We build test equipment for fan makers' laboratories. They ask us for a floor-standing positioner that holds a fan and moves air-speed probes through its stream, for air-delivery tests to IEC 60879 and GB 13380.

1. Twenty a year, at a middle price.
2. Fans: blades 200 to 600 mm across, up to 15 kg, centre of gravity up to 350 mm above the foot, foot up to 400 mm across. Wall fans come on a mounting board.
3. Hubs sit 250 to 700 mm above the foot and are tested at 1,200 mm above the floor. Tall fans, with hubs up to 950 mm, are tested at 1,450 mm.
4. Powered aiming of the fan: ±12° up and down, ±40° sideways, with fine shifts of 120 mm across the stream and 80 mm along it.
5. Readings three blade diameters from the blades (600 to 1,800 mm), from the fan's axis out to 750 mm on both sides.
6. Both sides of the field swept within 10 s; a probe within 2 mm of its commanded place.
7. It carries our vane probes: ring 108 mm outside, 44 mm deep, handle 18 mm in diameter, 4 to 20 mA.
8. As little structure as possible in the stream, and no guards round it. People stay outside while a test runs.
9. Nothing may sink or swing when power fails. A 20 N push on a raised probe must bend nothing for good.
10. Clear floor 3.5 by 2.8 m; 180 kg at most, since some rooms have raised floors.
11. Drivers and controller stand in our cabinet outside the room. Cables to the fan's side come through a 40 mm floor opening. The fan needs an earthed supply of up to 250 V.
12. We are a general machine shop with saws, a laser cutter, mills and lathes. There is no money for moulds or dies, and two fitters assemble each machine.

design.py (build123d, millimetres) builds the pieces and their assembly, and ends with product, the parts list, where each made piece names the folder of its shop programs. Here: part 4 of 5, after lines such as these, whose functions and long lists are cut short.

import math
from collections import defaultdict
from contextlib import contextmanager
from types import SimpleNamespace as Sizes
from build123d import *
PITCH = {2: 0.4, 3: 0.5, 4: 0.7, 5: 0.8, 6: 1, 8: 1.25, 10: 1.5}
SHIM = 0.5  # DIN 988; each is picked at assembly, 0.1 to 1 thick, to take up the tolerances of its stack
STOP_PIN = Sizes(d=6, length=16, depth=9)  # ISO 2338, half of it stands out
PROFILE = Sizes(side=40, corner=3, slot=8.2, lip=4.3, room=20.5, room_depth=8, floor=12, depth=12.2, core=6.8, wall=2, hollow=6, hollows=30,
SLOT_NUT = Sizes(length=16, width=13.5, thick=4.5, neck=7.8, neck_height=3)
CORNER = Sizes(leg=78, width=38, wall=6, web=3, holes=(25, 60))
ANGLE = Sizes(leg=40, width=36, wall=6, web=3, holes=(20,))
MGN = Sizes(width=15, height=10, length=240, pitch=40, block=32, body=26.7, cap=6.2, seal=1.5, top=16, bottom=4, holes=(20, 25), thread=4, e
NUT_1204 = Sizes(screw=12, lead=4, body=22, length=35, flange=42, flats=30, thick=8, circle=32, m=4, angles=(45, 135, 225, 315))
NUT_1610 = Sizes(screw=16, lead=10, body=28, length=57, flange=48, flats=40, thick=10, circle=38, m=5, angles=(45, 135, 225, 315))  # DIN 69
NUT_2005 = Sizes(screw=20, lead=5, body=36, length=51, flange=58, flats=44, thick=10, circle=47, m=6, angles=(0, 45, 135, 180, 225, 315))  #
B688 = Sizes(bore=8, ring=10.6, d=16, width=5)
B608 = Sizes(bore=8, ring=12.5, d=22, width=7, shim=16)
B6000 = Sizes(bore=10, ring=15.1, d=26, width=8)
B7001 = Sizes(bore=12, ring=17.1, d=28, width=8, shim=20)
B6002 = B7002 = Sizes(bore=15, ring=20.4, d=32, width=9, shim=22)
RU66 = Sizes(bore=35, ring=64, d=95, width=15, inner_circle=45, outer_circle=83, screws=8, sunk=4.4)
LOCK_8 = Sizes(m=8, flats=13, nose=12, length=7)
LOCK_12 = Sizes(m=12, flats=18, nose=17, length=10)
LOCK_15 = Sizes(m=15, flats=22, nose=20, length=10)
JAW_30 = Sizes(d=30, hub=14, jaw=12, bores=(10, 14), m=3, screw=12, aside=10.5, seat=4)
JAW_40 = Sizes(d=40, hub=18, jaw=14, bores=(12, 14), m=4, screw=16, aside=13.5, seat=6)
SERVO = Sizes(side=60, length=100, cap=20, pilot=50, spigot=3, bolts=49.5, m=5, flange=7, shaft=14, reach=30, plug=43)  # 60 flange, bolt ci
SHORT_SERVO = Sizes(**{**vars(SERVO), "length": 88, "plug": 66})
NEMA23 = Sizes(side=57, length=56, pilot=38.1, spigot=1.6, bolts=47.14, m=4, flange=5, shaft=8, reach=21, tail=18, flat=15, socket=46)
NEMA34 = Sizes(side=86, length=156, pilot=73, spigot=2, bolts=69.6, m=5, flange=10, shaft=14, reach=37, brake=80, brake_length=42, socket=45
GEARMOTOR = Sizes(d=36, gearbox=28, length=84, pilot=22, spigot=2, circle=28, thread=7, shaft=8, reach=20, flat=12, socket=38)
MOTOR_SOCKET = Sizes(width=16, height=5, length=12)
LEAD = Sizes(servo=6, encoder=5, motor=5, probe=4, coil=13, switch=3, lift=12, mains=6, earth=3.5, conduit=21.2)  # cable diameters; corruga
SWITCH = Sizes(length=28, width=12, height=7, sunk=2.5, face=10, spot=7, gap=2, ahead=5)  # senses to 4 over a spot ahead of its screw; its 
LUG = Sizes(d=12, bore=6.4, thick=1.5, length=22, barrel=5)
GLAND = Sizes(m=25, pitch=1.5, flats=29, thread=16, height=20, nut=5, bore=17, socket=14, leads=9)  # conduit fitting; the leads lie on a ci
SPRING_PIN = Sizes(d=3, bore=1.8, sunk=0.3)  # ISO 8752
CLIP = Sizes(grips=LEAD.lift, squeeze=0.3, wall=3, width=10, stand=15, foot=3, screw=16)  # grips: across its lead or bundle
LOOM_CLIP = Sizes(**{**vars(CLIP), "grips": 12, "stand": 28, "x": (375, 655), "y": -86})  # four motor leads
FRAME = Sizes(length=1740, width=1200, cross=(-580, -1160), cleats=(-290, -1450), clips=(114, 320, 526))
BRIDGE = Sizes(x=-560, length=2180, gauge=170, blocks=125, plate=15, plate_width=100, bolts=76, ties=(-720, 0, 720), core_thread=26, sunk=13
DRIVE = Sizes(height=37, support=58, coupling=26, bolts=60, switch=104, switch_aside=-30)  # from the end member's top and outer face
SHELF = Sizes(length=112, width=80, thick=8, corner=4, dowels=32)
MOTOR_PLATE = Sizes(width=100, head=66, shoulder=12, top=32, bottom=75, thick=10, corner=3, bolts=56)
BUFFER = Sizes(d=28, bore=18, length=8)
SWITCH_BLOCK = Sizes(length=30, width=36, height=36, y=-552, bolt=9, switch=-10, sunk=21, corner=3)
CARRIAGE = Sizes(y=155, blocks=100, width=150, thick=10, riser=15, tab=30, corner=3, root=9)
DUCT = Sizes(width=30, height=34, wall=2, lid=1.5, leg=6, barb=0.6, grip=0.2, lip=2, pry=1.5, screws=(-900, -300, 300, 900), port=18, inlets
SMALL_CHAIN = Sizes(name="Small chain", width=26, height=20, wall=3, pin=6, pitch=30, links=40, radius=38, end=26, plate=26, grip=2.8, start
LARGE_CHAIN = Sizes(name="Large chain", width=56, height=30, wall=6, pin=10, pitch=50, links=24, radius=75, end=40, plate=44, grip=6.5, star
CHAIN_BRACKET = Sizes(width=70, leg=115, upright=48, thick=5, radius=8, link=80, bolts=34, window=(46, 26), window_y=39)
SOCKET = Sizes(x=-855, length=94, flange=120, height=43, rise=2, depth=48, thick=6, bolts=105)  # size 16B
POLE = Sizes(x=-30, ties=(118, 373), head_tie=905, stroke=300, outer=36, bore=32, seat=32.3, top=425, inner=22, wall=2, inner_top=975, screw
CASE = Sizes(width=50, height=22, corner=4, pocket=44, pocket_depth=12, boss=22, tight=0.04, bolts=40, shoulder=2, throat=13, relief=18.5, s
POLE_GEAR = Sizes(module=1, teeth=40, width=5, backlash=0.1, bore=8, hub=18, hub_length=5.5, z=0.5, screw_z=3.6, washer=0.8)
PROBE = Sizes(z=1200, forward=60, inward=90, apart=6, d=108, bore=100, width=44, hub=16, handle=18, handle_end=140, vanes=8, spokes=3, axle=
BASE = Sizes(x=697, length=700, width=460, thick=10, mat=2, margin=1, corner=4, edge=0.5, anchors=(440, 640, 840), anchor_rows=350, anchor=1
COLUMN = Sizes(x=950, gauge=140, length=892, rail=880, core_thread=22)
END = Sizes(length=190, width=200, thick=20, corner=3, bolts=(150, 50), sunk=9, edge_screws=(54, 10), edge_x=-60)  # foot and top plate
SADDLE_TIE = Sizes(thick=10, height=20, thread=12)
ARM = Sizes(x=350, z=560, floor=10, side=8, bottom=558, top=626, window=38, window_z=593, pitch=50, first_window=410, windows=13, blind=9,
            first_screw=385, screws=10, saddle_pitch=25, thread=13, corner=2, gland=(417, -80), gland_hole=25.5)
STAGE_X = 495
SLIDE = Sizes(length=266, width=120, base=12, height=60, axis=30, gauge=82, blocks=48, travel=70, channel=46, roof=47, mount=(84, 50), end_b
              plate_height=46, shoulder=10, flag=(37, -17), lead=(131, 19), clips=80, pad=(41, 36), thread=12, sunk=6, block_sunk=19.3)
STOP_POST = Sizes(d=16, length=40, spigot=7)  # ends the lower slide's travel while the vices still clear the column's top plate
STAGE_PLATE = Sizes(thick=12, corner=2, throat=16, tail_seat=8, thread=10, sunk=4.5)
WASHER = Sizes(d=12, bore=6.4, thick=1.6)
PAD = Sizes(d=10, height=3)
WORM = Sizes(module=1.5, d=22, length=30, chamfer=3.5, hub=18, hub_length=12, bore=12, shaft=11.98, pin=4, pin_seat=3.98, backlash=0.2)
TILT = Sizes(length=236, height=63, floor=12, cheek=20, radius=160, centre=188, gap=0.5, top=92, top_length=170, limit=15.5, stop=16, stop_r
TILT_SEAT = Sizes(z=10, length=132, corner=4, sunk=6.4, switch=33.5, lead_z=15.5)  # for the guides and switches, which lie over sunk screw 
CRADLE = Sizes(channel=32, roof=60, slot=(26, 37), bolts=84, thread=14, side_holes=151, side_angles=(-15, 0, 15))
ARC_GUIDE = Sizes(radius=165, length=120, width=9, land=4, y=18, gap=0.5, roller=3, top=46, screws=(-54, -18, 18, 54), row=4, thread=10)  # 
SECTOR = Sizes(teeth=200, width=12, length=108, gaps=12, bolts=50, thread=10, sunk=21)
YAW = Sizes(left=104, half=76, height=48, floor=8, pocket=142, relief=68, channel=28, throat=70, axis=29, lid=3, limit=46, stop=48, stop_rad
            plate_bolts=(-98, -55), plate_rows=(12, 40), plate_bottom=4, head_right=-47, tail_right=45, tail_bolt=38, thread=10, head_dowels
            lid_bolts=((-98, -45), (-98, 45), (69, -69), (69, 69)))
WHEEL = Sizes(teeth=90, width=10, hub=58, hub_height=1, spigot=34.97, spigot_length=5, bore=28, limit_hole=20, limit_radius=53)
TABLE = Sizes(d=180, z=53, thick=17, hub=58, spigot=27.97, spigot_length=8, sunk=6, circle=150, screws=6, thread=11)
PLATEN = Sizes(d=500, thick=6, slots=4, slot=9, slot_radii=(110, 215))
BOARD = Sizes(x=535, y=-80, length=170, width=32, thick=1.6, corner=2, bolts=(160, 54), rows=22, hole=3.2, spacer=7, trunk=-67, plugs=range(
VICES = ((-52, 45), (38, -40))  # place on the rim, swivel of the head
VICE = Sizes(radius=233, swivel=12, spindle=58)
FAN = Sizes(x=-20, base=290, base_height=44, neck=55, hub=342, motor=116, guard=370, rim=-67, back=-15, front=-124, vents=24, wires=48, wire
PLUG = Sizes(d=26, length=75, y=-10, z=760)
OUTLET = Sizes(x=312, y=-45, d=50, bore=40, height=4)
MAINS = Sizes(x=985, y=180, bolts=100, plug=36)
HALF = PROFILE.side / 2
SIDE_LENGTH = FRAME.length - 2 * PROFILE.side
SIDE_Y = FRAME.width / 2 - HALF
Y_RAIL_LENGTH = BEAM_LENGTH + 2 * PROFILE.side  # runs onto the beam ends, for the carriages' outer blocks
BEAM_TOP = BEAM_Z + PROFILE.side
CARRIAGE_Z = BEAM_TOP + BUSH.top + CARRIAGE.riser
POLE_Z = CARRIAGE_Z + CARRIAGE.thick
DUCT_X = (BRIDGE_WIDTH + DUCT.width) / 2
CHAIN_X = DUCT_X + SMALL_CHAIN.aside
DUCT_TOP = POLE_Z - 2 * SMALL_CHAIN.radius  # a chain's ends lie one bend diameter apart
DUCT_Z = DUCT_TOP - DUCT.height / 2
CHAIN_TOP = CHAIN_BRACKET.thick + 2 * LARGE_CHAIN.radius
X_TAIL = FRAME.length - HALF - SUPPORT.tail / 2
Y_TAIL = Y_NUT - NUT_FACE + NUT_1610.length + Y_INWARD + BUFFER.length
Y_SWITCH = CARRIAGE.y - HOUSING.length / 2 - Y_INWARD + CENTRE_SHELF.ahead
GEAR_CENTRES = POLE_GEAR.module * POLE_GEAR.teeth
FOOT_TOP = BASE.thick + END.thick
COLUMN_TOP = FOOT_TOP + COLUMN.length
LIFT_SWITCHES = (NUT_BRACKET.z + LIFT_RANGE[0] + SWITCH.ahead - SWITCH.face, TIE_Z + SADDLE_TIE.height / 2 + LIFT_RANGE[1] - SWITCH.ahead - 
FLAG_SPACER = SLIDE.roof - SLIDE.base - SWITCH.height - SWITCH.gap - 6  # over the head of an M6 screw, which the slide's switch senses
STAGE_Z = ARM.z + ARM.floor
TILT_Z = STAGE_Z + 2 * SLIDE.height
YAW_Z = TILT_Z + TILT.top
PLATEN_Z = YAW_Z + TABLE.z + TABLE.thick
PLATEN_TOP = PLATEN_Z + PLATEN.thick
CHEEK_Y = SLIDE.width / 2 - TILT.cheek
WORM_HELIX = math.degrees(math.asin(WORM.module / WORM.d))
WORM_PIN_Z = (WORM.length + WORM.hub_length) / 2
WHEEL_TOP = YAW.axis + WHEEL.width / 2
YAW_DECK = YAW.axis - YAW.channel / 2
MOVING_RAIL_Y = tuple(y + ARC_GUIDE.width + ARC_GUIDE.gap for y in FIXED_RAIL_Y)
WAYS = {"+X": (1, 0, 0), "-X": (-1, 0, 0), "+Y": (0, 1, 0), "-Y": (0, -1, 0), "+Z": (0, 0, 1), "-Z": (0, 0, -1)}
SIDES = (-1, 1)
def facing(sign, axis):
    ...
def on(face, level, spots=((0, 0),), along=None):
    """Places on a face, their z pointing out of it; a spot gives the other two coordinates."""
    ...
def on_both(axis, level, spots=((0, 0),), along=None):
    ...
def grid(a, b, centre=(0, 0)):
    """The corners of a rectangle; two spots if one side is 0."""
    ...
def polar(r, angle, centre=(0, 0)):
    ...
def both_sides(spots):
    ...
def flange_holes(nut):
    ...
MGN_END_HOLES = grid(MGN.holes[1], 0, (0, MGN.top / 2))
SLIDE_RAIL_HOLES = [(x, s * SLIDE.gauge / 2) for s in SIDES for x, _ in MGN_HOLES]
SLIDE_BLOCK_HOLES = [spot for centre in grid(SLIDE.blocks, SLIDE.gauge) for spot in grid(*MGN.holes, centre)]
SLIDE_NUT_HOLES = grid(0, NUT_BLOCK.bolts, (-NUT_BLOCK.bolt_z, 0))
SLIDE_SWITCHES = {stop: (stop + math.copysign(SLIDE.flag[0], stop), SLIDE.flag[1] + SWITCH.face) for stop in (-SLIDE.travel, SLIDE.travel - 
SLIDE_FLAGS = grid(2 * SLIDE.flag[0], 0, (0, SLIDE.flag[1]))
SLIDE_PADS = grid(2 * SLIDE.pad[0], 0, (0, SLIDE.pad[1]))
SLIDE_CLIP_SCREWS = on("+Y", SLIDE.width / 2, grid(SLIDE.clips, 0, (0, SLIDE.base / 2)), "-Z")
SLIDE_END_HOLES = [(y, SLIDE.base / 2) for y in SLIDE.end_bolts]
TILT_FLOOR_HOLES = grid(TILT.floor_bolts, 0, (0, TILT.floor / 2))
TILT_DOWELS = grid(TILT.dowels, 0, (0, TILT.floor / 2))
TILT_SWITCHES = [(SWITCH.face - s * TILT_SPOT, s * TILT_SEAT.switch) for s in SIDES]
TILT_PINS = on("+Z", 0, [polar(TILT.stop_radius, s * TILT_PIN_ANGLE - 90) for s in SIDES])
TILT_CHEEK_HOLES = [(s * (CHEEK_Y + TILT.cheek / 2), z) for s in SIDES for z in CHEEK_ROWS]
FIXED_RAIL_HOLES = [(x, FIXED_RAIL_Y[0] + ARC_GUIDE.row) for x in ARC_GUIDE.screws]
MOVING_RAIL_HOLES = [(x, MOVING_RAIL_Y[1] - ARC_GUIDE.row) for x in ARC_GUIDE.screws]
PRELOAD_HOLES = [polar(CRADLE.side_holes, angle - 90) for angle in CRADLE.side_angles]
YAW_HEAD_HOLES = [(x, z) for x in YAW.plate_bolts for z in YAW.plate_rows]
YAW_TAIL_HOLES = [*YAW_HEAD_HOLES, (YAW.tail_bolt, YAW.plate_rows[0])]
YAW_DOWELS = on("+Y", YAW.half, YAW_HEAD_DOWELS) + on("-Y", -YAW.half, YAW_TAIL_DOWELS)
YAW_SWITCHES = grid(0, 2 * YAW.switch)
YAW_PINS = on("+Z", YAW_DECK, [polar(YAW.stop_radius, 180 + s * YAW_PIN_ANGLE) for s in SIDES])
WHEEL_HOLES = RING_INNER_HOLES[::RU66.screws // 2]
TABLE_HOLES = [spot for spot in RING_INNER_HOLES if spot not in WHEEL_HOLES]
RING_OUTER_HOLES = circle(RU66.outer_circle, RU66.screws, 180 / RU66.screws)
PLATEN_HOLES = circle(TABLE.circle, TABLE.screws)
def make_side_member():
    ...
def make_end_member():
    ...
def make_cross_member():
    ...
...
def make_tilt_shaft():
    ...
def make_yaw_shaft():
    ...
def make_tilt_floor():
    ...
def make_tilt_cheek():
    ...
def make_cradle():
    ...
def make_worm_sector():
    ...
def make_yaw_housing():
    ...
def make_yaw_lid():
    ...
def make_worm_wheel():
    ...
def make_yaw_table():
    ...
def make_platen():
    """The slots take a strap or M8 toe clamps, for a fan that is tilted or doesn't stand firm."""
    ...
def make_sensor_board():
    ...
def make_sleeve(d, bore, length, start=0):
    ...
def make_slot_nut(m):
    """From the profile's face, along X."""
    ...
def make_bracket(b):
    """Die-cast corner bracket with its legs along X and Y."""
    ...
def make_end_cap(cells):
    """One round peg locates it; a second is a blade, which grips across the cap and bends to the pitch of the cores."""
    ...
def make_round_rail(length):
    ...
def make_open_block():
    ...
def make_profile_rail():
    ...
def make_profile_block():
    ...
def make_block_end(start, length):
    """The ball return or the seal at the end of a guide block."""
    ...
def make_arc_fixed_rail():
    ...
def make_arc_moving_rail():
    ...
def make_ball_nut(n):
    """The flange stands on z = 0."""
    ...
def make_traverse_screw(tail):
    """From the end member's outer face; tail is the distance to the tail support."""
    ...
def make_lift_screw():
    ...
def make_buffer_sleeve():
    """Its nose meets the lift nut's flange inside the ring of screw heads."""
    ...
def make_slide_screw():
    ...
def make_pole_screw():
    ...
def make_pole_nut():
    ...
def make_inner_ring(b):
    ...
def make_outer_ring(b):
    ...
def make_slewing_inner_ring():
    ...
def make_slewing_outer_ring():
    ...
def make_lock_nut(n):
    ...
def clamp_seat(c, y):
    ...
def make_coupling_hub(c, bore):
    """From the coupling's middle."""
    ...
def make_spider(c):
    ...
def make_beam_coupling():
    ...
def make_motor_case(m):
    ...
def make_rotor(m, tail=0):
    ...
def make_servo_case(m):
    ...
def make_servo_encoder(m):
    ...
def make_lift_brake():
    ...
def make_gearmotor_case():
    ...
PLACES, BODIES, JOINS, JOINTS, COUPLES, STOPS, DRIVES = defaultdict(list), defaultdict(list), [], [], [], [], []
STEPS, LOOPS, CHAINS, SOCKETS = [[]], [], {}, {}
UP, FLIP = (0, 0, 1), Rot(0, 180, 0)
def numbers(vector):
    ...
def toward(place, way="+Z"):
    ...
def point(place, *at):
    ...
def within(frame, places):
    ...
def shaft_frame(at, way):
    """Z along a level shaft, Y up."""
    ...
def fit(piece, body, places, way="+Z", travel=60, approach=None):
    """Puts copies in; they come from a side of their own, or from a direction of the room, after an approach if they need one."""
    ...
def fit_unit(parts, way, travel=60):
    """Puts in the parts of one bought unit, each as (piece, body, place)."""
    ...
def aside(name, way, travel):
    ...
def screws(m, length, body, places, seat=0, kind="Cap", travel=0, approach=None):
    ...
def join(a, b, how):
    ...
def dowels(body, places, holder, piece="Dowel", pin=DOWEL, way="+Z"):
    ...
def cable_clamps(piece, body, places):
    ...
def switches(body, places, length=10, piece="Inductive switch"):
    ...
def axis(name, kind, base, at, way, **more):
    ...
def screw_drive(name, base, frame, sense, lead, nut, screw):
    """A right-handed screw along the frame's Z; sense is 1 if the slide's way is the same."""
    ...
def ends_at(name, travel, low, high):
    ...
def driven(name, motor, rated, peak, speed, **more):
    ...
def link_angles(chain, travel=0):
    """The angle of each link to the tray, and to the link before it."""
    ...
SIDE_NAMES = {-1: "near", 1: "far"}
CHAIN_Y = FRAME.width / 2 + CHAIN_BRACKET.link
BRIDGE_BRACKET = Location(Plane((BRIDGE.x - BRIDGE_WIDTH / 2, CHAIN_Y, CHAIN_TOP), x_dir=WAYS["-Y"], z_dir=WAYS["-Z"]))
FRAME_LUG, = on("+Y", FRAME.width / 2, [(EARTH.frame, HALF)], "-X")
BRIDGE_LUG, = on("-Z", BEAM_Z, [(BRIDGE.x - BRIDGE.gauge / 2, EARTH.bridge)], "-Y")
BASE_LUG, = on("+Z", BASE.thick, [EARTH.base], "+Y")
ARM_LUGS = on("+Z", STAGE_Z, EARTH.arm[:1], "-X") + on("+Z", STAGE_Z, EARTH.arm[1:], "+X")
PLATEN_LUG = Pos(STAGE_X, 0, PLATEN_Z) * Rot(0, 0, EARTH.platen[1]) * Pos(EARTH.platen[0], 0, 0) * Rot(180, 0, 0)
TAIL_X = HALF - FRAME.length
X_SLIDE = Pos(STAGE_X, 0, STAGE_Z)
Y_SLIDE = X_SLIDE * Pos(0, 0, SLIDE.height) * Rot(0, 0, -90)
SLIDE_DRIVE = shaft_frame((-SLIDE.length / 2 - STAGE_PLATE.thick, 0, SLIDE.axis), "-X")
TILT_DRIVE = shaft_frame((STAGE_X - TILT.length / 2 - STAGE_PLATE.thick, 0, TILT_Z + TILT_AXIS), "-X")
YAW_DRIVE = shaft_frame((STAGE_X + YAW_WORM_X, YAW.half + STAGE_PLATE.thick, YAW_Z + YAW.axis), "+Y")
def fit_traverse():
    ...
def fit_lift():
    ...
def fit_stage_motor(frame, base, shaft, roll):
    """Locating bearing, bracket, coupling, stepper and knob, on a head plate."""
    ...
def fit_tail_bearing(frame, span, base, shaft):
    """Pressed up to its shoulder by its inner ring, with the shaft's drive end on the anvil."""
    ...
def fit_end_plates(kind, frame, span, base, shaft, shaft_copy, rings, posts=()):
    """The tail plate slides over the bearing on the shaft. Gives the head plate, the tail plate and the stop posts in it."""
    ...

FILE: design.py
def fit_slide(name, base, place, roll, posts=False):
    s, shaft, frame = SLIDE, name + " screw", place * SLIDE_DRIVE
    travel = (-s.travel, s.travel - posts * STOP_POST.length)
    fit("Slide base", base, [place])
    screws(6, 16, base, within(place, on("+Z", s.base - s.sunk, grid(*s.mount))))
    rails = [place * Pos(x, y, s.base) for x, y in grid(0, s.gauge)]
    fit("Slide rail", base, rails)
    screws(3, 12, base, within(place, on("+Z", s.base + MGN.height - MGN.sunk, SLIDE_RAIL_HOLES)))
    for k, at in enumerate(rail * Pos(way * s.blocks / 2, 0, 0) for rail in rails for way in (1, -1)):
        with aside(f"{name} block {k + 1}", toward(place, "-X"), MGN.length):
            fit("Slide block", name, [at])
            for piece in ("Slide block return", "Slide block seal"):
                fit(piece, name, [at, at * Rot(0, 0, 180)], "+X")
            screws(2, 12, name, within(at, on_both("X", MGN.body / 2, MGN_END_HOLES)), MGN.cap + MGN.seal)
    switches(base, within(place, on("+Z", s.base, [SLIDE_SWITCHES[stop] for stop in travel], "-Y")))
    middle = frame * Pos(0, 0, -STAGE_PLATE.thick - s.length / 2)
    with aside(name + " deck", UP, 80):
        table, = fit("Slide table", name, [place])
        flags = within(place, on("-Z", s.roof, SLIDE_FLAGS))
        fit("Flag spacer", name, flags)
        screws(6, 30, name, flags, FLAG_SPACER)
        with aside(name + " screw set", WAYS["-Z"], 40):
            flange = middle * Pos(0, 0, (NUT_1204.length - NUT_1204.thick) / 2)
            screw, nut = fit_unit([("Slide ball screw", shaft, frame), ("Slide ball nut", name, flange)], UP)
            fit("Slide nut block", name, [middle], "-Z", s.length)
            screws(4, 16, name, within(flange, on("+Z", NUT_1204.thick, flange_holes(NUT_1204))))
            rings = fit_tail_bearing(frame, s.length, base, shaft)
        screws(4, 16, name, within(place, on("+Z", s.height - STAGE_PLATE.sunk, SLIDE_NUT_HOLES)))
    screws(3, 16, name, within(place, on("+Z", s.height - s.block_sunk, SLIDE_BLOCK_HOLES)))
    head, tail, *post_copies = fit_end_plates("Slide", frame, s.length, base, shaft, screw, rings, within(place, on("-X", s.length / 2, SLIDE_PADS)) if posts else ())
    screws(4, 16, base, within(place, on_both("X", s.length / 2 + STAGE_PLATE.thick - STAGE_PLATE.sunk, SLIDE_END_HOLES)), travel=24, approach=(0, 0, 100))
    pads = []
    for k, stop, holders in zip(SIDES, travel, ([head, head], post_copies or [tail, tail])):
        pads.append(fit("Stop pad", base, within(place, on(facing(k, "X"), stop + k * (s.width / 2 + PAD.height), SLIDE_PADS)), "-Z", 10))
        for pad, holder in zip(pads[-1], holders):
            join(pad, holder, "glue")
    motor = fit_stage_motor(frame, base, shaft, roll)
    axis(name, "slide", base, middle.position, toward(place, "+X"), range=travel)
    screw_drive(name, base, frame, -1, NUT_1204.lead, nut, screw)
    ends_at(name, travel, (table, pads[0][0]), (table, pads[1][0]))
    driven(name, motor, 500, 1200, 5)  # 0.4 and 0.9 N m on a lead of 4, at 90 %


def fit_worm(piece, base, shaft, frame, span, roll, way):
    """Once rolled, the frame's -X points at the wheel."""
    middle = frame * Pos(0, 0, -STAGE_PLATE.thick - span / 2) * Rot(0, 0, roll)
    with aside(shaft + " set", way, 60):
        shaft_copy, = fit(piece, shaft, [frame])
        worm, = fit("Worm", shaft, [middle], travel=span)
        pin, = fit("Worm pin", shaft, within(middle, on("+Y", -WORM.hub / 2, [(0, WORM_PIN_Z)])))
        rings = fit_tail_bearing(frame, span, base, shaft)
    join(pin, shaft_copy, "press")
    return shaft_copy, worm, rings

def fit_tilt():
    base, body, shaft = "stage y", "tilt", "tilt worm"
    place = Pos(STAGE_X, 0, TILT_Z)
    centre = place * Pos(0, 0, TILT.centre) * Rot(90, 0, 0)
    faces = [centre, centre * FLIP]
    outside, travel = TILT.length / 2 + STAGE_PLATE.thick, (-TILT.stop, TILT.stop)
    floor, = fit("Tilt floor", base, [place])
    screws(6, 14, base, within(place, on("+Z", TILT_SEAT.z - TILT_SEAT.sunk, grid(*SLIDE.mount))))
    dowels(base, within(place, on_both("X", TILT.length / 2, TILT_DOWELS)), floor)
    switches(base, within(place, on("+Z", TILT_SEAT.z, TILT_SWITCHES, "-X")), piece="Track switch")  # each opens as the end of a moving rail leaves it
    rails = [fit_unit([("Arc fixed rail", base, face), ("Arc moving rail", body, face)], UP)[1] for face in faces]
    screws(3, 16, base, within(place, on("+Z", TILT_SEAT.z + ARC_GUIDE.thread, both_sides(FIXED_RAIL_HOLES))))
    shaft_copy, worm, rings = fit_worm("Tilt shaft", base, shaft, TILT_DRIVE, TILT.length, -90, UP)
    fit_end_plates("Tilt", TILT_DRIVE, TILT.length, base, shaft, shaft_copy, rings)
    screws(5, 20, base, within(place, on_both("X", outside, TILT_FLOOR_HOLES)), kind="Button")
    with aside("cradle", UP, 90):
        fit("Cradle", body, [centre])
        sector, = fit("Worm sector", body, [centre], "-Y")
        screws(5, 20, body, within(centre, on("+Y", TILT.top - TILT.centre - SECTOR.sunk, grid(SECTOR.bolts, 0))))
    screws(4, 50, body, within(place, on("+Z", TILT.top - STAGE_PLATE.sunk, both_sides(MOVING_RAIL_HOLES))))
    screws(5, 20, body, within(centre, on_both("Z", MOVING_RAIL_Y[1], PRELOAD_HOLES)), 20, "Set", travel=30)
    pins = {}
    for s, face in zip(SIDES, reversed(faces)):
        with aside(SIDE_NAMES[s] + " cheek", (0, s, 0), 60):
            cheek, = fit("Tilt cheek", base, [face * Pos(0, 0, -CHEEK_Y)])
            pins[s] = dowels(base, within(face * Pos(0, 0, -CHEEK_Y), TILT_PINS), cheek, "Stop pin", STOP_PIN)
    screws(5, 20, base, within(place, on_both("X", outside, TILT_CHEEK_HOLES)), kind="Button")
    motor = fit_stage_motor(TILT_DRIVE, base, shaft, 180)
    axis(body, "hinge", base, centre.position, WAYS["+Y"], range=travel)
    axis(shaft, "hinge", base, TILT_DRIVE.position, toward(TILT_DRIVE))
    COUPLES.append({"follows": shaft, "drive": body, "ratio": -SECTOR.teeth, "between": [worm, sector]})
    ends_at(body, travel, (rails[1], pins[1][1]), (rails[1], pins[1][0]))
    driven(body, motor, 30, 70, 3)  # 0.4 and 0.9 N m at 200:1 and 40 %, the worm packed with gear grease between the guides


def fit_yaw():
    base, body, shaft = "tilt", "yaw", "yaw worm"

    def at(z):
        return Pos(STAGE_X, 0, YAW_Z + z)

    housing, = fit("Yaw housing", base, [at(0)])
    screws(6, 20, base, within(at(YAW.floor), on("+Z", 0, grid(CRADLE.bolts, CRADLE.bolts))))
    fit_unit([("Slewing outer ring", base, at(YAW.floor)), ("Slewing inner ring", body, at(YAW.floor))], UP)
    screws(4, 18, base, within(at(YAW.floor), on("+Z", RU66.width - RU66.sunk, RING_OUTER_HOLES)))
    dowels(base, within(at(0), YAW_DOWELS), housing)
    low, high = dowels(base, within(at(0), YAW_PINS), housing, "Stop pin", STOP_PIN)
    switches(base, within(at(0), on("+Z", YAW_DECK, YAW_SWITCHES, "-X")), piece="Track switch")
    with aside("yaw wheel", UP, 50):
        wheel, = fit("Worm wheel", body, [at(YAW.axis)])
        dog, = dowels(body, within(at(YAW.axis), on("-Z", -WHEEL.width / 2, [(-YAW.stop_radius, 0)])), wheel, "Stop pin", STOP_PIN, "-Z")
    screws(4, 16, body, within(at(WHEEL_TOP), on("+Z", -STAGE_PLATE.sunk, WHEEL_HOLES)))
    shaft_copy, worm, rings = fit_worm("Yaw shaft", base, shaft, YAW_DRIVE, 2 * YAW.half, 0, toward(Rot(WORM_HELIX, 0, 0)))  # along the wheel's teeth
    fit_end_plates("Yaw", YAW_DRIVE, 2 * YAW.half, base, shaft, shaft_copy, rings)
    seat = YAW.half + STAGE_PLATE.thick - STAGE_PLATE.sunk
    screws(4, 16, base, within(at(0), on("+Y", seat, YAW_HEAD_HOLES) + on("-Y", -seat, YAW_TAIL_HOLES)))
    screws(4, 8, base, within(at(0), on("-Y", -YAW.half, [YAW.side_screw])), kind="Button")
    motor = fit_stage_motor(YAW_DRIVE, base, shaft, 180)
    fit("Yaw lid", base, [at(YAW.height)])
    screws(4, 10, base, within(at(YAW.height), on("+Z", YAW.lid, YAW.lid_bolts)), kind="Button")
    fit("Yaw table", body, [at(0)])
    top = Pos(STAGE_X, 0, PLATEN_Z)
    screws(4, 50, body, within(top, on("+Z", -TABLE.sunk, TABLE_HOLES)))
    with aside("platen", UP, 60):
        platen, = fit("Platen", body, [top])
        screws(6, 16, body, [PLATEN_LUG * FLIP], PLATEN.thick, "Sunk")
        fit("Earth lug", body, [PLATEN_LUG], travel=14)
        fit("Nut M6", body, [PLATEN_LUG * Pos(0, 0, LUG.thick)], travel=14)
    screws(5, 16, body, within(top, on("+Z", PLATEN.thick, PLATEN_HOLES)), kind="Sunk")
    axis(body, "hinge", base, at(YAW.floor).position, UP, range=(-YAW.stop, YAW.stop))
    ends_at(body, (-YAW.stop, YAW.stop), (dog, low), (dog, high))
    axis(shaft, "hinge", base, YAW_DRIVE.position, toward(YAW_DRIVE))
    COUPLES.append({"follows": shaft, "drive": body, "ratio": WHEEL.teeth, "between": [worm, wheel]})
    driven(body, motor, 14, 32, 5)  # 0.4 and 0.9 N m at 90:1 and 40 %, the housing packed with gear grease
    return platen


def fit_work(platen):
    top = Pos(STAGE_X, 0, PLATEN_TOP)
    head = shaft_frame(point(top, FAN.x, 0, FAN.hub), "+X")
    fan = fit_unit([("Fan base", "yaw", top * Pos(FAN.x, 0, 0)), *((piece, "yaw", head) for piece in ("Fan body", "Fan guard", "Fan rim", "Fan impeller"))], UP)
    join(fan[0], platen, "rests")
    for angle, swivel in VICES:
        place = top * Rot(0, 0, angle) * Pos(VICE.radius, 0, 0)
        parts = [(piece, "yaw", place * Rot(0, 0, swivel)) for piece in ("Vice clamp screw", "Vice body", "Vice jaw", "Vice jaw plate", "Vice spindle", "Vice lever")]
        fit_unit([("Vice frame", "yaw", place), *parts], toward(place, "+X"), 150)


def fit_all():
    tools = fit_traverse()
    fit_lift()
    fit_slide("stage x", "lift", X_SLIDE, 0, posts=True)
    fit_slide("stage y", "stage x", Y_SLIDE, -90)
    cable_clamps("Lead clamp", "stage x", [Y_SLIDE * place * Pos(-CLIP.screw, 0, 0) for place in SLIDE_CLIP_SCREWS])
    fit_tilt()
    platen = fit_yaw()
    fit_work(platen)
    return [{"on": platen, "at": [STAGE_X, 0, PLATEN_TOP + FAN.hub], "payload_kg": 15}, *tools]


def copies(piece, shape):
    return [place * shape for place in PLACES[piece]]


# ---------------------------------------------------------------- cables
GREY_SHEATH, UNDER_BRIDGE = "#4b525b rubber", 66
CONDUIT_Z = ARM.z - GLAND.height + GLAND.socket


def laid(body, d, *corners):
    """Straight lengths on one body, with bends of three and a half diameters."""
    points = [Vector(corner) for corner in corners]
    ways = [(b - a).normalized() for a, b in zip(points, points[1:])]
    stations = [(points[0], ways[0])]
    for corner, a, b in zip(points[1:], ways, ways[1:]):
        back = 3.5 * d * math.tan(math.radians(a.get_angle(b)) / 2) + 1
        stations += [(corner - a * back, a), (corner + b * back, b)]
    return [[body, numbers(at), numbers(way)] for at, way in (*stations, (points[-1], ways[-1]))]


def hanging(start, body, points, end):
    """A free length through points, between two laid ones."""
    run = [Vector(p) for p in (start[-1][1], *points, end[0][1])]
    return start + [[body, numbers(at), numbers((b - a).normalized())] for a, at, b in zip(run, run[1:], run[2:])] + end


def in_chain(slide, across, up=0):
    chain = CHAINS[slide]
    return [[body, point(place, chain.sizes.pitch / 2, across, up), toward(place, "+X")] for k, (body, place) in enumerate(chain.links) if not 0 < k < chain.lying - 1]


def cable(d, through, finish="black rubber"):
    return {"d": d, "finish": finish, "through": through}


def earth_wire(through):
    return cable(LEAD.earth, through, "#7fa82a plastic")


def from_lug(lug):
    return [point(lug, LUG.length + out, 0, LEAD.earth) for out in (0, 16)]


def frame_cables():
    """The bridge's servo and switches, in the end member's slot and along the far side to the frame socket."""
    z, axis_z, near, far = 5, PROFILE.side + DRIVE.height, SOCKET.x + SOCKET.length / 2, SOCKET.x - SOCKET.length / 2
    shelf_z, tail_z, tail_y = PROFILE.side + SHELF.thick + SWITCH.height / 2, PROFILE.side + SWITCH_BLOCK.height + SWITCH.height / 2, SWITCH_BLOCK.y + SWITCH_BLOCK.switch
    starts = [(LEAD.servo, [(66, -36, axis_z), (92, -36, axis_z), (92, -36, z)]), (LEAD.encoder, [(118, -35, axis_z - 9), (118, -35, z)]),
              (LEAD.switch, [(-DRIVE.switch, -44, shelf_z), (-DRIVE.switch, -64, shelf_z), (16, -64, 44), (16, -64, z)])]
    for k, (d, start) in enumerate(starts):
        y, slot_z = FRAME.width / 2 + 16 + 6 * k, HALF + (-3.5, 2, 6)[k]
        in_slot = [(18, 60, HALF), (-6.5, 91, HALF), (-8.5, 106, slot_z), (-8.5, SIDE_Y - 46, slot_z), (-6.5, SIDE_Y - 31, HALF), (7, SIDE_Y - 12, HALF)]
        yield cable(d, laid("floor", d, *start, *in_slot, (7, y, slot_z), (near, y, slot_z)))
    x, y = -FRAME.length - 10, FRAME.width / 2 + 10
    yield cable(LEAD.switch, laid("floor", LEAD.switch, (TAIL_X - SWITCH.length / 2, tail_y, tail_z), (x, tail_y, tail_z), (x, tail_y, z), (x, y, z), (far, y, 2 * z)))
    yield earth_wire(laid("floor", LEAD.earth, *from_lug(FRAME_LUG), (near + 25, y + 2, 34), (near, y + 2, 34)))


def lane(k):
    return CHAIN_Y + 7 * (2.5 - k)


def to_bridge(k, up, d, *corners):
    """From the frame socket, along a lane of the large chain, and down through its bracket."""
    low, high, window = CHAIN_BRACKET.thick + LARGE_CHAIN.height / 2 + up, CHAIN_TOP + LARGE_CHAIN.height / 2 - up, BRIDGE_BRACKET.position.X - CHAIN_BRACKET.window_y - up
    x, y, socket_y = SOCKET.x - SOCKET.length / 2, lane(k), FRAME.width / 2 + SOCKET.depth - 5 - 5.5 * k
    return (laid("floor", d, (x, socket_y, low), (x - 15, socket_y, low), (x - 80, y, low), (x - 100, y, low)) + in_chain("bridge", CHAIN_Y - y, up)
            + laid("bridge", d, (window - 50, y, high), (window, y, high), (window, y, UNDER_BRIDGE + up), *corners))


def bridge_earth():
    end, behind = from_lug(BRIDGE_LUG)
    return earth_wire(to_bridge(4.5, 0, LEAD.earth, (end[0], lane(4.5), UNDER_BRIDGE + 12), behind, end))


def bridge_cables(s):
    """One side's six leads, from the frame socket through the large chain and under the bridge."""
    carriage, pole, up = SIDE_NAMES[s] + " carriage", SIDE_NAMES[s] + " pole", 3.5 * s
    duct_x, pole_x, end, under = BRIDGE.x + DUCT_X, BRIDGE.x + POLE.x, BRIDGE.length / 2, UNDER_BRIDGE + up
    axis_z, switch_z, tray_z = BEAM_TOP + DRIVE.height, BEAM_TOP + SHELF.thick + SWITCH.height / 2, DUCT_TOP + SMALL_CHAIN.height / 2
    tab_z = CARRIAGE_Z + CARRIAGE.thick + SMALL_CHAIN.height / 2
    power, encoder = (s * (end + MOTOR_PLATE.thick + along) for along in (SHORT_SERVO.plug, SHORT_SERVO.length + 8))

    def to_duct(k, d, x, z, *corners):
        y = DUCT.inlets[k // 2] + 3 - 6 * (k % 2)
        return to_bridge(k, up, d, (duct_x + up, y, under), (duct_x + up, y, z), *corners)

    def to_carriage(k, d, across, z, *corners):
        x, turn = BRIDGE.x + CHAIN_X + across, s * (CARRIAGE.y - 38 - across)
        return (to_duct(k, d, x, z, (x - 1, s * 2, z), (x - 1, s * 2, tray_z + 1), (x, s * 45, tray_z)) + in_chain(carriage, -s * across)
                + laid(carriage, d, (x, s * CARRIAGE.y, tab_z), (x, turn, tab_z), (x - 42, turn, POLE_Z + 18 - across), *corners))

    d, x, z = LEAD.servo, duct_x - 5, DUCT_Z + 4
    yield cable(d, to_duct(0, d, x, z, (x, s * (end + 28), z), (BRIDGE.x + 66, power, axis_z), (BRIDGE.x + 42, power, axis_z)))
    d, x = LEAD.encoder, duct_x + 7
    yield cable(d, to_duct(1, d, x, z, (x, s * (end + 30), z), (BRIDGE.x + 84, s * (end + 56), axis_z - 8), (BRIDGE.x + 62, s * (end + 80), axis_z - 32),
                               (BRIDGE.x + 35, encoder, axis_z - 32), (BRIDGE.x + 35, encoder, axis_z - 9)))
    d, x, y, z = LEAD.motor, pole_x + GEAR_CENTRES + GEARMOTOR.d / 2 + MOTOR_SOCKET.height, s * CARRIAGE.y, POLE_Z + CASE.height + GEARMOTOR.socket
    yield cable(d, to_carriage(2, d, -4, DUCT_Z - 10, (x + 22, y, z), (x, y, z)))

    d, tied, coil = LEAD.probe, y + s * (POLE.outer + LEAD.probe) / 2, y + s * ((POLE.inner + LEAD.coil) / 2 + 2)
    tie_y, tie_z = y + s * (POLE.inner + LEAD.probe) / 2, POLE_Z + POLE.head_tie
    foot, head, handle = POLE_Z + POLE.top + 60, tie_z - 40, y + s * (PROBE.handle_end - PROBE.inward)
    yield cable(d, to_carriage(3, d, 3, DUCT_Z - 3, (x + 20, y + s * 32, POLE_Z + 28), (pole_x, tied + s * 6, POLE_Z + 55), (pole_x, tied, POLE_Z + 110),
                               (pole_x, tied, POLE_Z + POLE.top - 25), (pole_x, tied + s * 5, POLE_Z + POLE.top), (pole_x, coil, foot))
                + laid(pole, d, (pole_x, coil, head), (pole_x, coil, head + 8), (pole_x, tie_y, tie_z - 10), (pole_x, tie_y, tie_z + 18),
                       (pole_x + PROBE.forward, handle + s * 16, PROBE.z - 28), (pole_x + PROBE.forward, handle + s * 16, PROBE.z), (pole_x + PROBE.forward, handle, PROBE.z)))
    yield cable(LEAD.coil, [[carriage, [pole_x, coil, foot], UP], [pole, [pole_x, coil, head], UP]])

    for k, side, y in ((4, s, s * (end - DRIVE.switch)), (5, -1, s * Y_SWITCH)):
        x = BRIDGE.x + side * (SWITCH.length / 2 - DRIVE.switch_aside)
        run, rise, low = x + side * (3 * k + 1), lane(k) + s - ANGLE.leg / 2, BEAM_TOP + 5 + s * 1.5
        yield cable(LEAD.switch, to_bridge(k, up, LEAD.switch, (run, rise, under), (run, rise, low), (run, y + math.copysign(40, rise - y), low), (run, y, switch_z), (x, y, switch_z)))


def stage_cables():
    """From the conduit to the four steppers, the arm's earth lug and the sensor board, from the board to eight switches, and from arm to platen.
    Every lead that moves is gripped by a loom clamp on the arm, and its service loop stands clear of the slides' sweep."""
    d, board_top, (front, rear) = LEAD.motor, STAGE_Z + BOARD.spacer + BOARD.thick, LOOM_CLIP.x

    def in_clamp(x, way, radius=0, angle=0):
        return [(x + way * along, *polar(radius, angle, (LOOM_CLIP.y, STAGE_Z + LOOM_CLIP.stand))) for along in (-12, 12)]

    def from_gland(k, z, *corners):
        x, y = polar(GLAND.leads / 2, 72 * k, ARM.gland)
        return laid("lift", d, (x, y, CONDUIT_Z), (x, y, z), *corners)

    def forward(k, angle):
        clamp = in_clamp(front, -1, (LOOM_CLIP.grips - d) / 2, angle)
        return from_gland(k, clamp[0][2], *clamp)

    def to_motor(shaft, *before):
        body, socket = SOCKETS[shaft]
        return laid(body, d, *before, point(socket, 0, 19, 0), socket.position)

    yield earth_wire(laid("lift", LEAD.earth, (*ARM.gland, CONDUIT_Z), (*ARM.gland, 618), (450, -96, 618), (605, -96, 618), *in_clamp(rear, 1), *reversed(from_lug(ARM_LUGS[0]))))
    on_arm, on_platen = from_lug(ARM_LUGS[1]), from_lug(PLATEN_LUG)
    yield earth_wire(hanging(laid("lift", LEAD.earth, *on_arm, (*on_arm[1][:2], 600)), "lift", [(702, 100, 642), (696, 145, 634), (668, 190, 602), (622, 188, 622), (600, 150, 680)],
                             laid("yaw", LEAD.earth, (*on_platen[1][:2], 790), *reversed(on_platen))))
    x = BOARD.x + BOARD.trunk
    yield cable(d, from_gland(0, 608, (x, BOARD.y, 608), (x, BOARD.y, board_top)))
    yield cable(d, forward(1, 45) + to_motor("stage x screw", (352, -83, 601), (332, -80, 604), (312, -46, 653)))
    yield cable(d, hanging(forward(2, 315), "lift", [(325, -80, 598), (300, -55, 645), (315, 60, 662)], to_motor("stage y screw", (400, 235, 660))))
    yield cable(d, hanging(forward(3, 225), "lift", [(335, -91, 597), (305, -125, 622), (345, -160, 645), (380, -115, 662)], to_motor("tilt worm", (310, -20, 664))))
    yield cable(d, hanging(forward(4, 135), "lift", [(320, -88, 604), (285, -60, 640), (295, 90, 672)], to_motor("yaw worm", (370, 190, 730))))

    d = LEAD.switch

    def from_board(k, z, *corners):
        x = BOARD.x + BOARD.plugs[k]
        return laid("lift", d, (x, BOARD.y, board_top), (x, BOARD.y, z), *corners)

    def looped(k, points, end):
        start = from_board(k, 622 - 3 * k, *in_clamp(rear, 1, (LEAD.earth + d) / 2, 60 * k))
        return cable(d, hanging(start, "lift", [(690 + k, -74, 600 + 2 * k), *points], end))

    def in_slide(place, stop, *outside):
        """Along the end plate and round behind the switch."""
        (x, y), end, z = SLIDE_SWITCHES[stop], math.copysign(SLIDE.lead[0], stop), SLIDE.base + SWITCH.height / 2
        return [point(place, *spot, z) for spot in (*((end, out) for out in outside), (end, SLIDE.lead[1]), (x, SLIDE.lead[1]), (x, y + SWITCH.length / 2))]

    yield cable(d, from_board(0, 600, (465, -66, 594), *in_slide(X_SLIDE, -SLIDE.travel, -68)))
    yield cable(d, from_board(7, 596, *in_slide(X_SLIDE, SLIDE.travel - STOP_POST.length, -76)))
    beside, clamp_z = SLIDE.width / 2 + CLIP.stand, SLIDE.base / 2 + CLIP.screw
    tilt_end, tilt_z, yaw_end, yaw_z = STAGE_X + TILT.length / 2 + STAGE_PLATE.thick + 14, TILT_Z + TILT_SEAT.lead_z, STAGE_X + YAW.half + 14, YAW_Z + YAW_DECK + SWITCH.height / 2
    for k, s in enumerate(SIDES):
        clamped = [point(Y_SLIDE, s * along, beside + out, clamp_z) for along, out in ((10, 30), (10, 0), (SLIDE.clips, 0))]
        yield looped(1 + k, [(700, -25 - 5 * s, 612), (650, -10 * s, 636)], laid("stage x", d, *clamped, *in_slide(Y_SLIDE, s * SLIDE.travel, beside)))
        x, y = TILT_SWITCHES[k]
        yield looped(3 + k, [(730, 20 * s - 10, 598), (675, y, 612)], laid("stage y", d, (tilt_end, y, tilt_z - 35), (tilt_end, y, tilt_z), (STAGE_X + x + SWITCH.length / 2, y, tilt_z)))
        x, y = yaw_end + 2 - 2 * s, s * YAW.switch
        yield looped(5 + k, [(735, 10, 586 + 4 * k), (660, 80, 604 + 4 * k), (612, 90, 650 + 4 * k)],
                     laid("tilt", d, (x, YAW.half + 14, yaw_z - 60), (x, YAW.half + 14, yaw_z), (x, y, yaw_z), (STAGE_X + SWITCH.length / 2, y, yaw_z)))


def lift_cables():
    """Conduit, motor lead, switch leads, earth and the fan's supply; all go down through the floor grommet."""
    motor_x, motor_z, hang = COLUMN.x + NEMA34.side / 2, COLUMN_TOP + END.thick, (COLUMN.x + END.length / 2 + CLIP.stand, PLUG.y)

    def to_floor(d, start, points, dx, dy):
        x, y = OUTLET.x + dx, OUTLET.y + dy
        return hanging(start, "floor", points, laid("floor", d, (x + 3, y + 5, OUTLET.height + 8), (x, y, OUTLET.height)))

    conduit = [*laid("lift", LEAD.conduit, (*ARM.gland, CONDUIT_Z), (*ARM.gland, ARM.z - GLAND.height - 2)), ["lift", [470, -60, 440], [0.6, 0.2, -0.8]], ["floor", [615, 20, 235], [-0.7, 0.4, -0.6]]]
    yield cable(LEAD.conduit, to_floor(LEAD.conduit, conduit, [(520, 40, 175), (380, 42, 85)], -7, -5), GREY_SHEATH)
    lead = laid("floor", LEAD.lift, (motor_x + MOTOR_SOCKET.height, 0, motor_z + NEMA34.socket), (*hang, motor_z + 24), (*hang, PLUG.z - 60))
    yield cable(LEAD.lift, to_floor(LEAD.lift, lead, [(1056, 110, 560), (1005, 150, 320), (1070, 215, 40), (980, 300, 7), (640, 215, 25), (400, 130, 62)], 10, -4), GREY_SHEATH)
    yield cable(PLUG.d, laid("floor", PLUG.d, (*hang, PLUG.z + PLUG.length), (*hang, PLUG.z)), "zinc steel")  # the lead's in-line plug
    yield cable(LEAD.motor, laid("floor", LEAD.motor, *((motor_x + out, 0, motor_z + NEMA34.length + up) for out, up in ((-3, 28), (20, 28), (20, -20), (0, -20)))))
    yield cable(LEAD.motor, laid("floor", LEAD.motor, *((COLUMN.x - NEMA34.side / 2 - out, y, motor_z + up) for out, y, up in ((0, 0, 72), (19, 0, 72), (19, -18, 22), (0, -18, 22)))))
    for k, z in enumerate(LIFT_SWITCHES):
        y, foot = COLUMN.gauge / 2 - HALF - SWITCH.height / 2, FOOT_TOP + 4 + 4 * k
        start = laid("floor", LEAD.switch, (COLUMN.x + HALF, y, z - SWITCH.length / 2), (COLUMN.x + HALF + 12 * k, y, foot), (COLUMN.x + END.length / 2, y, foot))
        yield cable(LEAD.switch, to_floor(LEAD.switch, start, [(1085 + 4 * k, 170, 8), (980, 312 + 4 * k, 3), (640, 240 + 4 * k, 16), (385, 140 + 4 * k, 56)], 4 * k - 11, 8))
    yield earth_wire(to_floor(LEAD.earth, laid("floor", LEAD.earth, *from_lug(BASE_LUG)), [(840, 212, 34), (620, 231, 66), (385, 156, 74)], -1, 11))
    socket = laid("floor", LEAD.mains, (MAINS.x - 40, MAINS.y + 20, BASE.thick + 25), (MAINS.x - 70, MAINS.y + 20, BASE.thick + 25))
    yield cable(LEAD.mains, to_floor(LEAD.mains, socket, [(620, 225, 70), (385, 150, 78)], 6, 9))
    cord = laid("yaw", LEAD.mains, (STAGE_X + FAN.x + FAN.base / 2 - 3, 0, PLATEN_TOP + 14), (STAGE_X + PLATEN.d / 2 - 20, 30, PLATEN_TOP + 24))
    cord = hanging(cord, "lift", [(775, 135, 780), (800, 160, 520)], [["floor", [880, 250, 90], [0.3, 0.3, -0.9]]])
    plug = laid("floor", LEAD.mains, *((MAINS.x + MAINS.plug / 2 + out, MAINS.y, BASE.thick + 60) for out in (6, 0)))
    yield cable(LEAD.mains, hanging(cord, "floor", [(960, 275, 6), (1055, 245, 8), (1058, 195, 42)], plug), "white plastic")


def cables():
    return [*frame_cables(), *bridge_cables(-1), *bridge_cables(1), bridge_earth(), *stage_cables(), *lift_cables()]


# ---------------------------------------------------------------- parts list
PROFILE_ALLOY, PLATE_ALLOY = "aluminium 6063-T6", "aluminium 6061-T6"
BRIGHT, BLACK, YELLOW, LILAC = "aluminium", "black anodised", "#f2c200 paint", "#c9aee6 plastic"
SCREW_STANDARDS = {"Cap": "ISO4762", "Button": "ISO7380", "Sunk": "ISO10642", "Set": "ISO4026"}
X_SCREW = "ball screw SFU1610 x 1696 with nut, ends machined"
Y_SCREW = "ball screw SFU1610 x 964 with nut, ends machined"
LIFT_SCREW = "ball screw SFU2005 x 870 with nut, ends machined"
SLIDE_SCREW = "ball screw SFU1204 x 309 with nut, ends machined"
LEAD_SCREW = "lead screw Tr10x2 x 380 with round bronze nut, end and pin hole machined"
GUIDE_BLOCK = "miniature guide block MGN15C"
ARC_RAILS = "curved crossed-roller guide R165 x 120, two rails with caged rollers"
SLEWING = "crossed roller bearing RU66, 35 x 95 x 15, sealed"
SMALL_JAW = "clamping jaw coupling D30 L40, bores 10 and 14"
LARGE_JAW = "clamping jaw coupling D40 L50, bores 12 and 14"
X_MOTOR = "AC servo motor, 60 flange, 200 V 400 W, 1.27 N m, with encoder"
Y_MOTOR = "AC servo motor, 60 flange, 200 V 200 W, 0.64 N m, with encoder"
LIFT_MOTOR = "closed-loop stepper motor NEMA 34, 48 V 6 A, 8.5 N m, with encoder and 24 V power-off brake of 4 N m"
STEPPER = "stepper motor NEMA 23, double shaft, 48 V 2.8 A, 1.2 N m"
POLE_MOTOR = "planetary gear motor 36 mm, 24 V 15 W, 300 rpm, with Hall encoder"
VANE_PROBE = "vane anemometer probe 100 mm, 24 V, 4-20 mA"
TABLE_VICE = "swivel table vice 50 mm with screw clamp"
TABLE_FAN = "table fan 350 mm, 230 V 50 W"


def made(names, material, finish, **more):
    return {name: {"folder": name.lower().replace(" ", "_"), "material": material, "finish": finish, **more} for name in names}


def bought(name, finish, grams, **more):
    return {"bought": name, "finish": finish, "grams": grams, **more}


def threads(places, m, depth, male=False):
    return [{"male": male, "d": m, "pitch": PITCH[m], "from": point(place, 0, 0, 0), "to": point(place, 0, 0, -depth)} for place in places]


def fine_thread(nut, start=0, male=False):
    return [{"male": male, "d": nut.m, "pitch": 1, "from": [0, 0, start], "to": [0, 0, start + nut.length + male]}]


def gland_thread(length, male=False):
    return [{"male": male, "d": GLAND.m, "pitch": GLAND.pitch, "from": [0, 0, 0], "to": [0, 0, length]}]


def slot_nut(m):
    n = SLOT_NUT
    return bought(f"serrated sliding T-slot nut M{m}, slot 8", "zinc steel", 9, threads=threads([Pos(0, 0, n.neck_height - PROFILE.lip)], m, n.thick + n.neck_height))


def round_rail(length):
    return bought(f"supported round rail SBR16 x {length}", "steel", 2.3 * length)


def clamp_thread(c):
    return threads(clamp_seat(c, -1), c.m, c.d / 3)


def rolled(slide, before, travel):
    chain = CHAINS[slide]
    drawn, start, end = (link_angles(chain, at)[1] for at in (0, before, travel))
    return {slide: travel, **{f"{slide} chain {k}": round(end[k] - drawn[k], 3) for k in range(chain.lying, chain.sizes.links) if min(start[k], end[k]) < max(drawn) - 1}}


def show():
    steps = [{"move": {"lift": -220, "yaw": 40, "tilt": 12, "stage x": -60, "stage y": 60}, "seconds": 0.9},
             {"move": {"lift": 140, "yaw": -30, "tilt": -10, "stage x": 20, "stage y": -60, "near pole": POLE.stroke, "far pole": POLE.stroke}, "seconds": 1.2},
             {"move": {"lift": 0, "yaw": 0, "tilt": 0, "stage x": 0, "stage y": 0, "near pole": 0, "far pole": 0}, "seconds": 0.9}]
    stations = [(-2 * LARGE_CHAIN.pitch * k, 0) for k in range(4)] + [(-8 * LARGE_CHAIN.pitch, 2 * SMALL_CHAIN.pitch * k) for k in range(12)]
    for k, ((x0, y0), (x, y)) in enumerate(zip(stations, stations[1:]), 1):
        move = rolled("bridge", x0, x) if x != x0 else {**rolled("near carriage", y0, y), **rolled("far carriage", y0, y)}
        steps.append({"move": {**move, "near vane": 130 * k, "far vane": 130 * k}, "seconds": 0.22, "steady": True})
    return steps


STUB_THREAD = fine_thread(LOCK_8, male=True)
SMALL_LINK = bought("cable chain 15 x 20, R38, with end links and strain relief", "black plastic", 5, material="PA6")
LARGE_LINK = bought("cable chain 20 x 44, R75, with end links and strain relief", "black plastic", 24, material="PA6")

if __name__ == "__main__":
    tools = fit_all()
    assembly = Compound(children=[
        *copies("Side member", make_side_member()),  # Side member
        *copies("End member", make_end_member()),  # End member
        *copies("Cross member", make_cross_member()),  # Cross member
        *copies("Beam member", make_beam_member()),  # Beam member
        *copies("Beam end", make_beam_end()),  # Beam end
        *copies("Beam tie", make_beam_tie()),  # Beam tie
        *copies("Column", make_column()),  # Column
        *copies("Outer tube", make_outer_tube()),  # Outer tube
        *copies("Duct", make_duct()),  # Duct
        *copies("Duct lid", make_duct_lid()),  # Duct lid
        *copies("Inner tube", make_inner_tube()),  # Inner tube
        *copies("Drive shelf", make_drive_shelf()),  # Drive shelf
        *copies("Centre shelf", make_centre_shelf()),  # Centre shelf
        *copies("Tail pad", make_tail_pad()),  # Tail pad
        *copies("Motor plate", make_motor_plate()),  # Motor plate
        *copies("Fixed support", make_fixed_support()),  # Fixed support
        *copies("Tail support", make_tail_support()),  # Tail support
        *copies("Bridge nut housing", make_bridge_nut_housing()),  # Bridge nut housing
        *copies("Bridge bumper", make_bridge_bumper()),  # Bridge bumper
        *copies("Switch block", make_switch_block()),  # Switch block
        *copies("Carriage nut housing", make_carriage_nut_housing()),  # Carriage nut housing
        *copies("Bridge plate", make_bridge_plate()),  # Bridge plate
        *copies("Riser", make_riser()),  # Riser
        *copies("Carriage plate", make_carriage_plate()),  # Carriage plate
        *copies("Gear case", make_gear_case()),  # Gear case
        *copies("Hanger post", make_hanger_post()),  # Hanger post
        *copies("Bearing cover", make_bearing_cover()),  # Bearing cover
        *copies("Lift bearing cover", make_lift_bearing_cover()),  # Lift bearing cover
        *copies("Chain bracket", make_chain_bracket()),  # Chain bracket
        *copies("Base plate", make_base_plate()),  # Base plate
        *copies("Base mat", make_base_mat()),  # Base mat
        *copies("Piston", make_piston()),  # Piston
        *copies("Collar", make_collar()),  # Collar
        *copies("Pole key", make_pole_key()),  # Pole key
        *copies("Pole gear", make_pole_gear()),  # Pole gear
        *copies("Pole cap", make_pole_cap()),  # Pole cap
        *copies("Probe clamp", make_probe_clamp()),  # Probe clamp
        *copies("Column foot", make_column_foot()),  # Column foot
        *copies("Top plate", make_top_plate()),  # Top plate
        *copies("Hanger plate", make_hanger_plate()),  # Hanger plate
        *copies("Nut bracket", make_nut_bracket()),  # Nut bracket
        *copies("Front saddle", make_front_saddle()),  # Front saddle
        *copies("Rear saddle", make_rear_saddle()),  # Rear saddle
        *copies("Saddle tie", make_saddle_tie()),  # Saddle tie
        *copies("Arm side", make_arm_side()),  # Arm side
        *copies("Arm floor", make_arm_floor()),  # Arm floor
        *copies("Gusset", make_gusset()),  # Gusset
        *copies("Slide head plate", make_slide_head_plate()),  # Slide head plate
        *copies("Slide tail plate", make_slide_tail_plate()),  # Slide tail plate
        *copies("Tilt head plate", make_tilt_head_plate()),  # Tilt head plate

        *copies("Tilt tail plate", make_tilt_tail_plate()),  # Tilt tail plate
        *copies("Yaw head plate", make_yaw_head_plate()),  # Yaw head plate
        *copies("Yaw tail plate", make_yaw_tail_plate()),  # Yaw tail plate
        *copies("Motor bracket", make_motor_bracket()),  # Motor bracket
        *copies("Knob", make_knob()),  # Knob
        *copies("Slide base", make_slide_base()),  # Slide base
        *copies("Slide table", make_slide_table()),  # Slide table
        *copies("Slide nut block", make_slide_nut_block()),  # Slide nut block
        *copies("Stop post", make_stop_post()),  # Stop post
        *copies("Tilt floor", make_tilt_floor()),  # Tilt floor
        *copies("Tilt cheek", make_tilt_cheek()),  # Tilt cheek
        *copies("Cradle", make_cradle()),  # Cradle
        *copies("Yaw housing", make_yaw_housing()),  # Yaw housing
        *copies("Yaw lid", make_yaw_lid()),  # Yaw lid
        *copies("Yaw table", make_yaw_table()),  # Yaw table
        *copies("Platen", make_platen()),  # Platen
        *copies("Worm", make_worm()),  # Worm
        *copies("Tilt shaft", make_tilt_shaft()),  # Tilt shaft
        *copies("Yaw shaft", make_yaw_shaft()),  # Yaw shaft
        *copies("Worm sector", make_worm_sector()),  # Worm sector
        *copies("Worm wheel", make_worm_wheel()),  # Worm wheel
        *copies("Sensor board", make_sensor_board()),  # Sensor board
        *copies("Slot nut M3", make_slot_nut(3)),  # Slot nut M3
        *copies("Slot nut M6", make_slot_nut(6)),  # Slot nut M6
        *copies("Slot nut M8", make_slot_nut(8)),  # Slot nut M8
        *copies("Corner bracket", make_bracket(CORNER)),  # Corner bracket
        *copies("Angle bracket", make_bracket(ANGLE)),  # Angle bracket
        *copies("End cap 40", make_end_cap(1)),  # End cap 40
        *copies("End cap 80", make_end_cap(2)),  # End cap 80
        *copies("X rail", make_round_rail(SIDE_LENGTH)),  # X rail
        *copies("Y rail", make_round_rail(Y_RAIL_LENGTH)),  # Y rail
        *copies("Lift rail", make_round_rail(COLUMN.rail)),  # Lift rail
        *copies("Open block", make_open_block()),  # Open block
        *copies("Slide rail", make_profile_rail()),  # Slide rail
        *copies("Slide block", make_profile_block()),  # Slide block
        *copies("Slide block return", make_block_end(MGN.body / 2, MGN.cap)),  # Slide block return
        *copies("Slide block seal", make_block_end(MGN.body / 2 + MGN.cap, MGN.seal)),  # Slide block seal
        *copies("Arc fixed rail", make_arc_fixed_rail()),  # Arc fixed rail
        *copies("Arc moving rail", make_arc_moving_rail()),  # Arc moving rail
        *copies("X ball screw", make_traverse_screw(X_TAIL)),  # X ball screw
        *copies("X ball nut", make_ball_nut(NUT_1610)),  # X ball nut
        *copies("Y ball screw", make_traverse_screw(Y_TAIL)),  # Y ball screw
        *copies("Y ball nut", make_ball_nut(NUT_1610)),  # Y ball nut
        *copies("Lift ball screw", make_lift_screw()),  # Lift ball screw
        *copies("Lift ball nut", make_ball_nut(NUT_2005)),  # Lift ball nut
        *copies("Slide ball screw", make_slide_screw()),  # Slide ball screw
        *copies("Slide ball nut", make_ball_nut(NUT_1204)),  # Slide ball nut
        *copies("Pole screw", make_pole_screw()),  # Pole screw
        *copies("Pole nut", make_pole_nut()),  # Pole nut
        *copies("Thrust washer", make_sleeve(POLE_GEAR.hub, POLE_GEAR.bore + 0.2, POLE_GEAR.washer)),  # Thrust washer
        *copies("Spring pin 5", make_sleeve(SPRING_PIN.d, SPRING_PIN.bore, 5)),  # Spring pin 5
        *copies("Spring pin 8", make_sleeve(SPRING_PIN.d, SPRING_PIN.bore, 8)),  # Spring pin 8
        *copies("Shim 22", make_sleeve(B608.d - 0.1, B608.shim, SHIM)),  # Shim 22
        *copies("Shim 28", make_sleeve(B7001.d - 0.1, B7001.shim, SHIM)),  # Shim 28
        *copies("Shim 32", make_sleeve(B7002.d - 0.1, B7002.shim, SHIM)),  # Shim 32
        *copies("Shim 12", make_sleeve(WASHER.d, 6.1, SHIM)),  # Shim 12
        *copies("Shim 10", make_sleeve(SADDLE_TIE.thick, 5.1, SHIM)),  # Shim 10
        *copies("Bearing 688 outer ring", make_outer_ring(B688)),  # Bearing 688 outer ring
        *copies("Bearing 688 inner ring", make_inner_ring(B688)),  # Bearing 688 inner ring
        *copies("Bearing 608 outer ring", make_outer_ring(B608)),  # Bearing 608 outer ring
        *copies("Bearing 608 inner ring", make_inner_ring(B608)),  # Bearing 608 inner ring
        *copies("Bearing 6000 outer ring", make_outer_ring(B6000)),  # Bearing 6000 outer ring
        *copies("Bearing 6000 inner ring", make_inner_ring(B6000)),  # Bearing 6000 inner ring
        *copies("Bearing 6002 outer ring", make_outer_ring(B6002)),  # Bearing 6002 outer ring
        *copies("Bearing 6002 inner ring", make_inner_ring(B6002)),  # Bearing 6002 inner ring
        *copies("Bearing 7001 outer ring", make_outer_ring(B7001)),  # Bearing 7001 outer ring
        *copies("Bearing 7001 inner ring", make_inner_ring(B7001)),  # Bearing 7001 inner ring
        *copies("Bearing 7002 outer ring", make_outer_ring(B7002)),  # Bearing 7002 outer ring
        *copies("Bearing 7002 inner ring", make_inner_ring(B7002)),  # Bearing 7002 inner ring
        *copies("Slewing outer ring", make_slewing_outer_ring()),  # Slewing outer ring
        *copies("Slewing inner ring", make_slewing_inner_ring()),  # Slewing inner ring
        *copies("Lock nut M8", make_lock_nut(LOCK_8)),  # Lock nut M8
        *copies("Lock nut M12", make_lock_nut(LOCK_12)),  # Lock nut M12
        *copies("Lock nut M15", make_lock_nut(LOCK_15)),  # Lock nut M15
        *copies("Coupling 30 screw hub", make_coupling_hub(JAW_30, JAW_30.bores[0])),  # Coupling 30 screw hub
        *copies("Coupling 30 motor hub", make_coupling_hub(JAW_30, JAW_30.bores[1])),  # Coupling 30 motor hub
        *copies("Coupling 30 spider", make_spider(JAW_30)),  # Coupling 30 spider
        *copies("Coupling 40 screw hub", make_coupling_hub(JAW_40, JAW_40.bores[0])),  # Coupling 40 screw hub
        *copies("Coupling 40 motor hub", make_coupling_hub(JAW_40, JAW_40.bores[1])),  # Coupling 40 motor hub
        *copies("Coupling 40 spider", make_spider(JAW_40)),  # Coupling 40 spider
        *copies("Beam coupling", make_beam_coupling()),  # Beam coupling
        *copies("Buffer ring", make_sleeve(BUFFER.d, BUFFER.bore, BUFFER.length)),  # Buffer ring
        *copies("Buffer sleeve", make_buffer_sleeve()),  # Buffer sleeve
        *copies("Stop pad", make_sleeve(PAD.d, 0, PAD.height, -PAD.height)),  # Stop pad
        *copies("X servo case", make_servo_case(SERVO)),  # X servo case
        *copies("X servo rotor", make_rotor(SERVO)),  # X servo rotor
        *copies("X servo encoder", make_servo_encoder(SERVO)),  # X servo encoder
        *copies("Y servo case", make_servo_case(SHORT_SERVO)),  # Y servo case
        *copies("Y servo rotor", make_rotor(SHORT_SERVO)),  # Y servo rotor
        *copies("Y servo encoder", make_servo_encoder(SHORT_SERVO)),  # Y servo encoder
        *copies("Lift motor case", make_motor_case(NEMA34)),  # Lift motor case
        *copies("Lift motor rotor", make_rotor(NEMA34)),  # Lift motor rotor
        *copies("Lift motor brake", make_lift_brake()),  # Lift motor brake
        *copies("Stepper case", make_motor_case(NEMA23)),  # Stepper case
        *copies("Stepper rotor", make_rotor(NEMA23, NEMA23.tail)),  # Stepper rotor
        *copies("Gearmotor case", make_gearmotor_case()),  # Gearmotor case
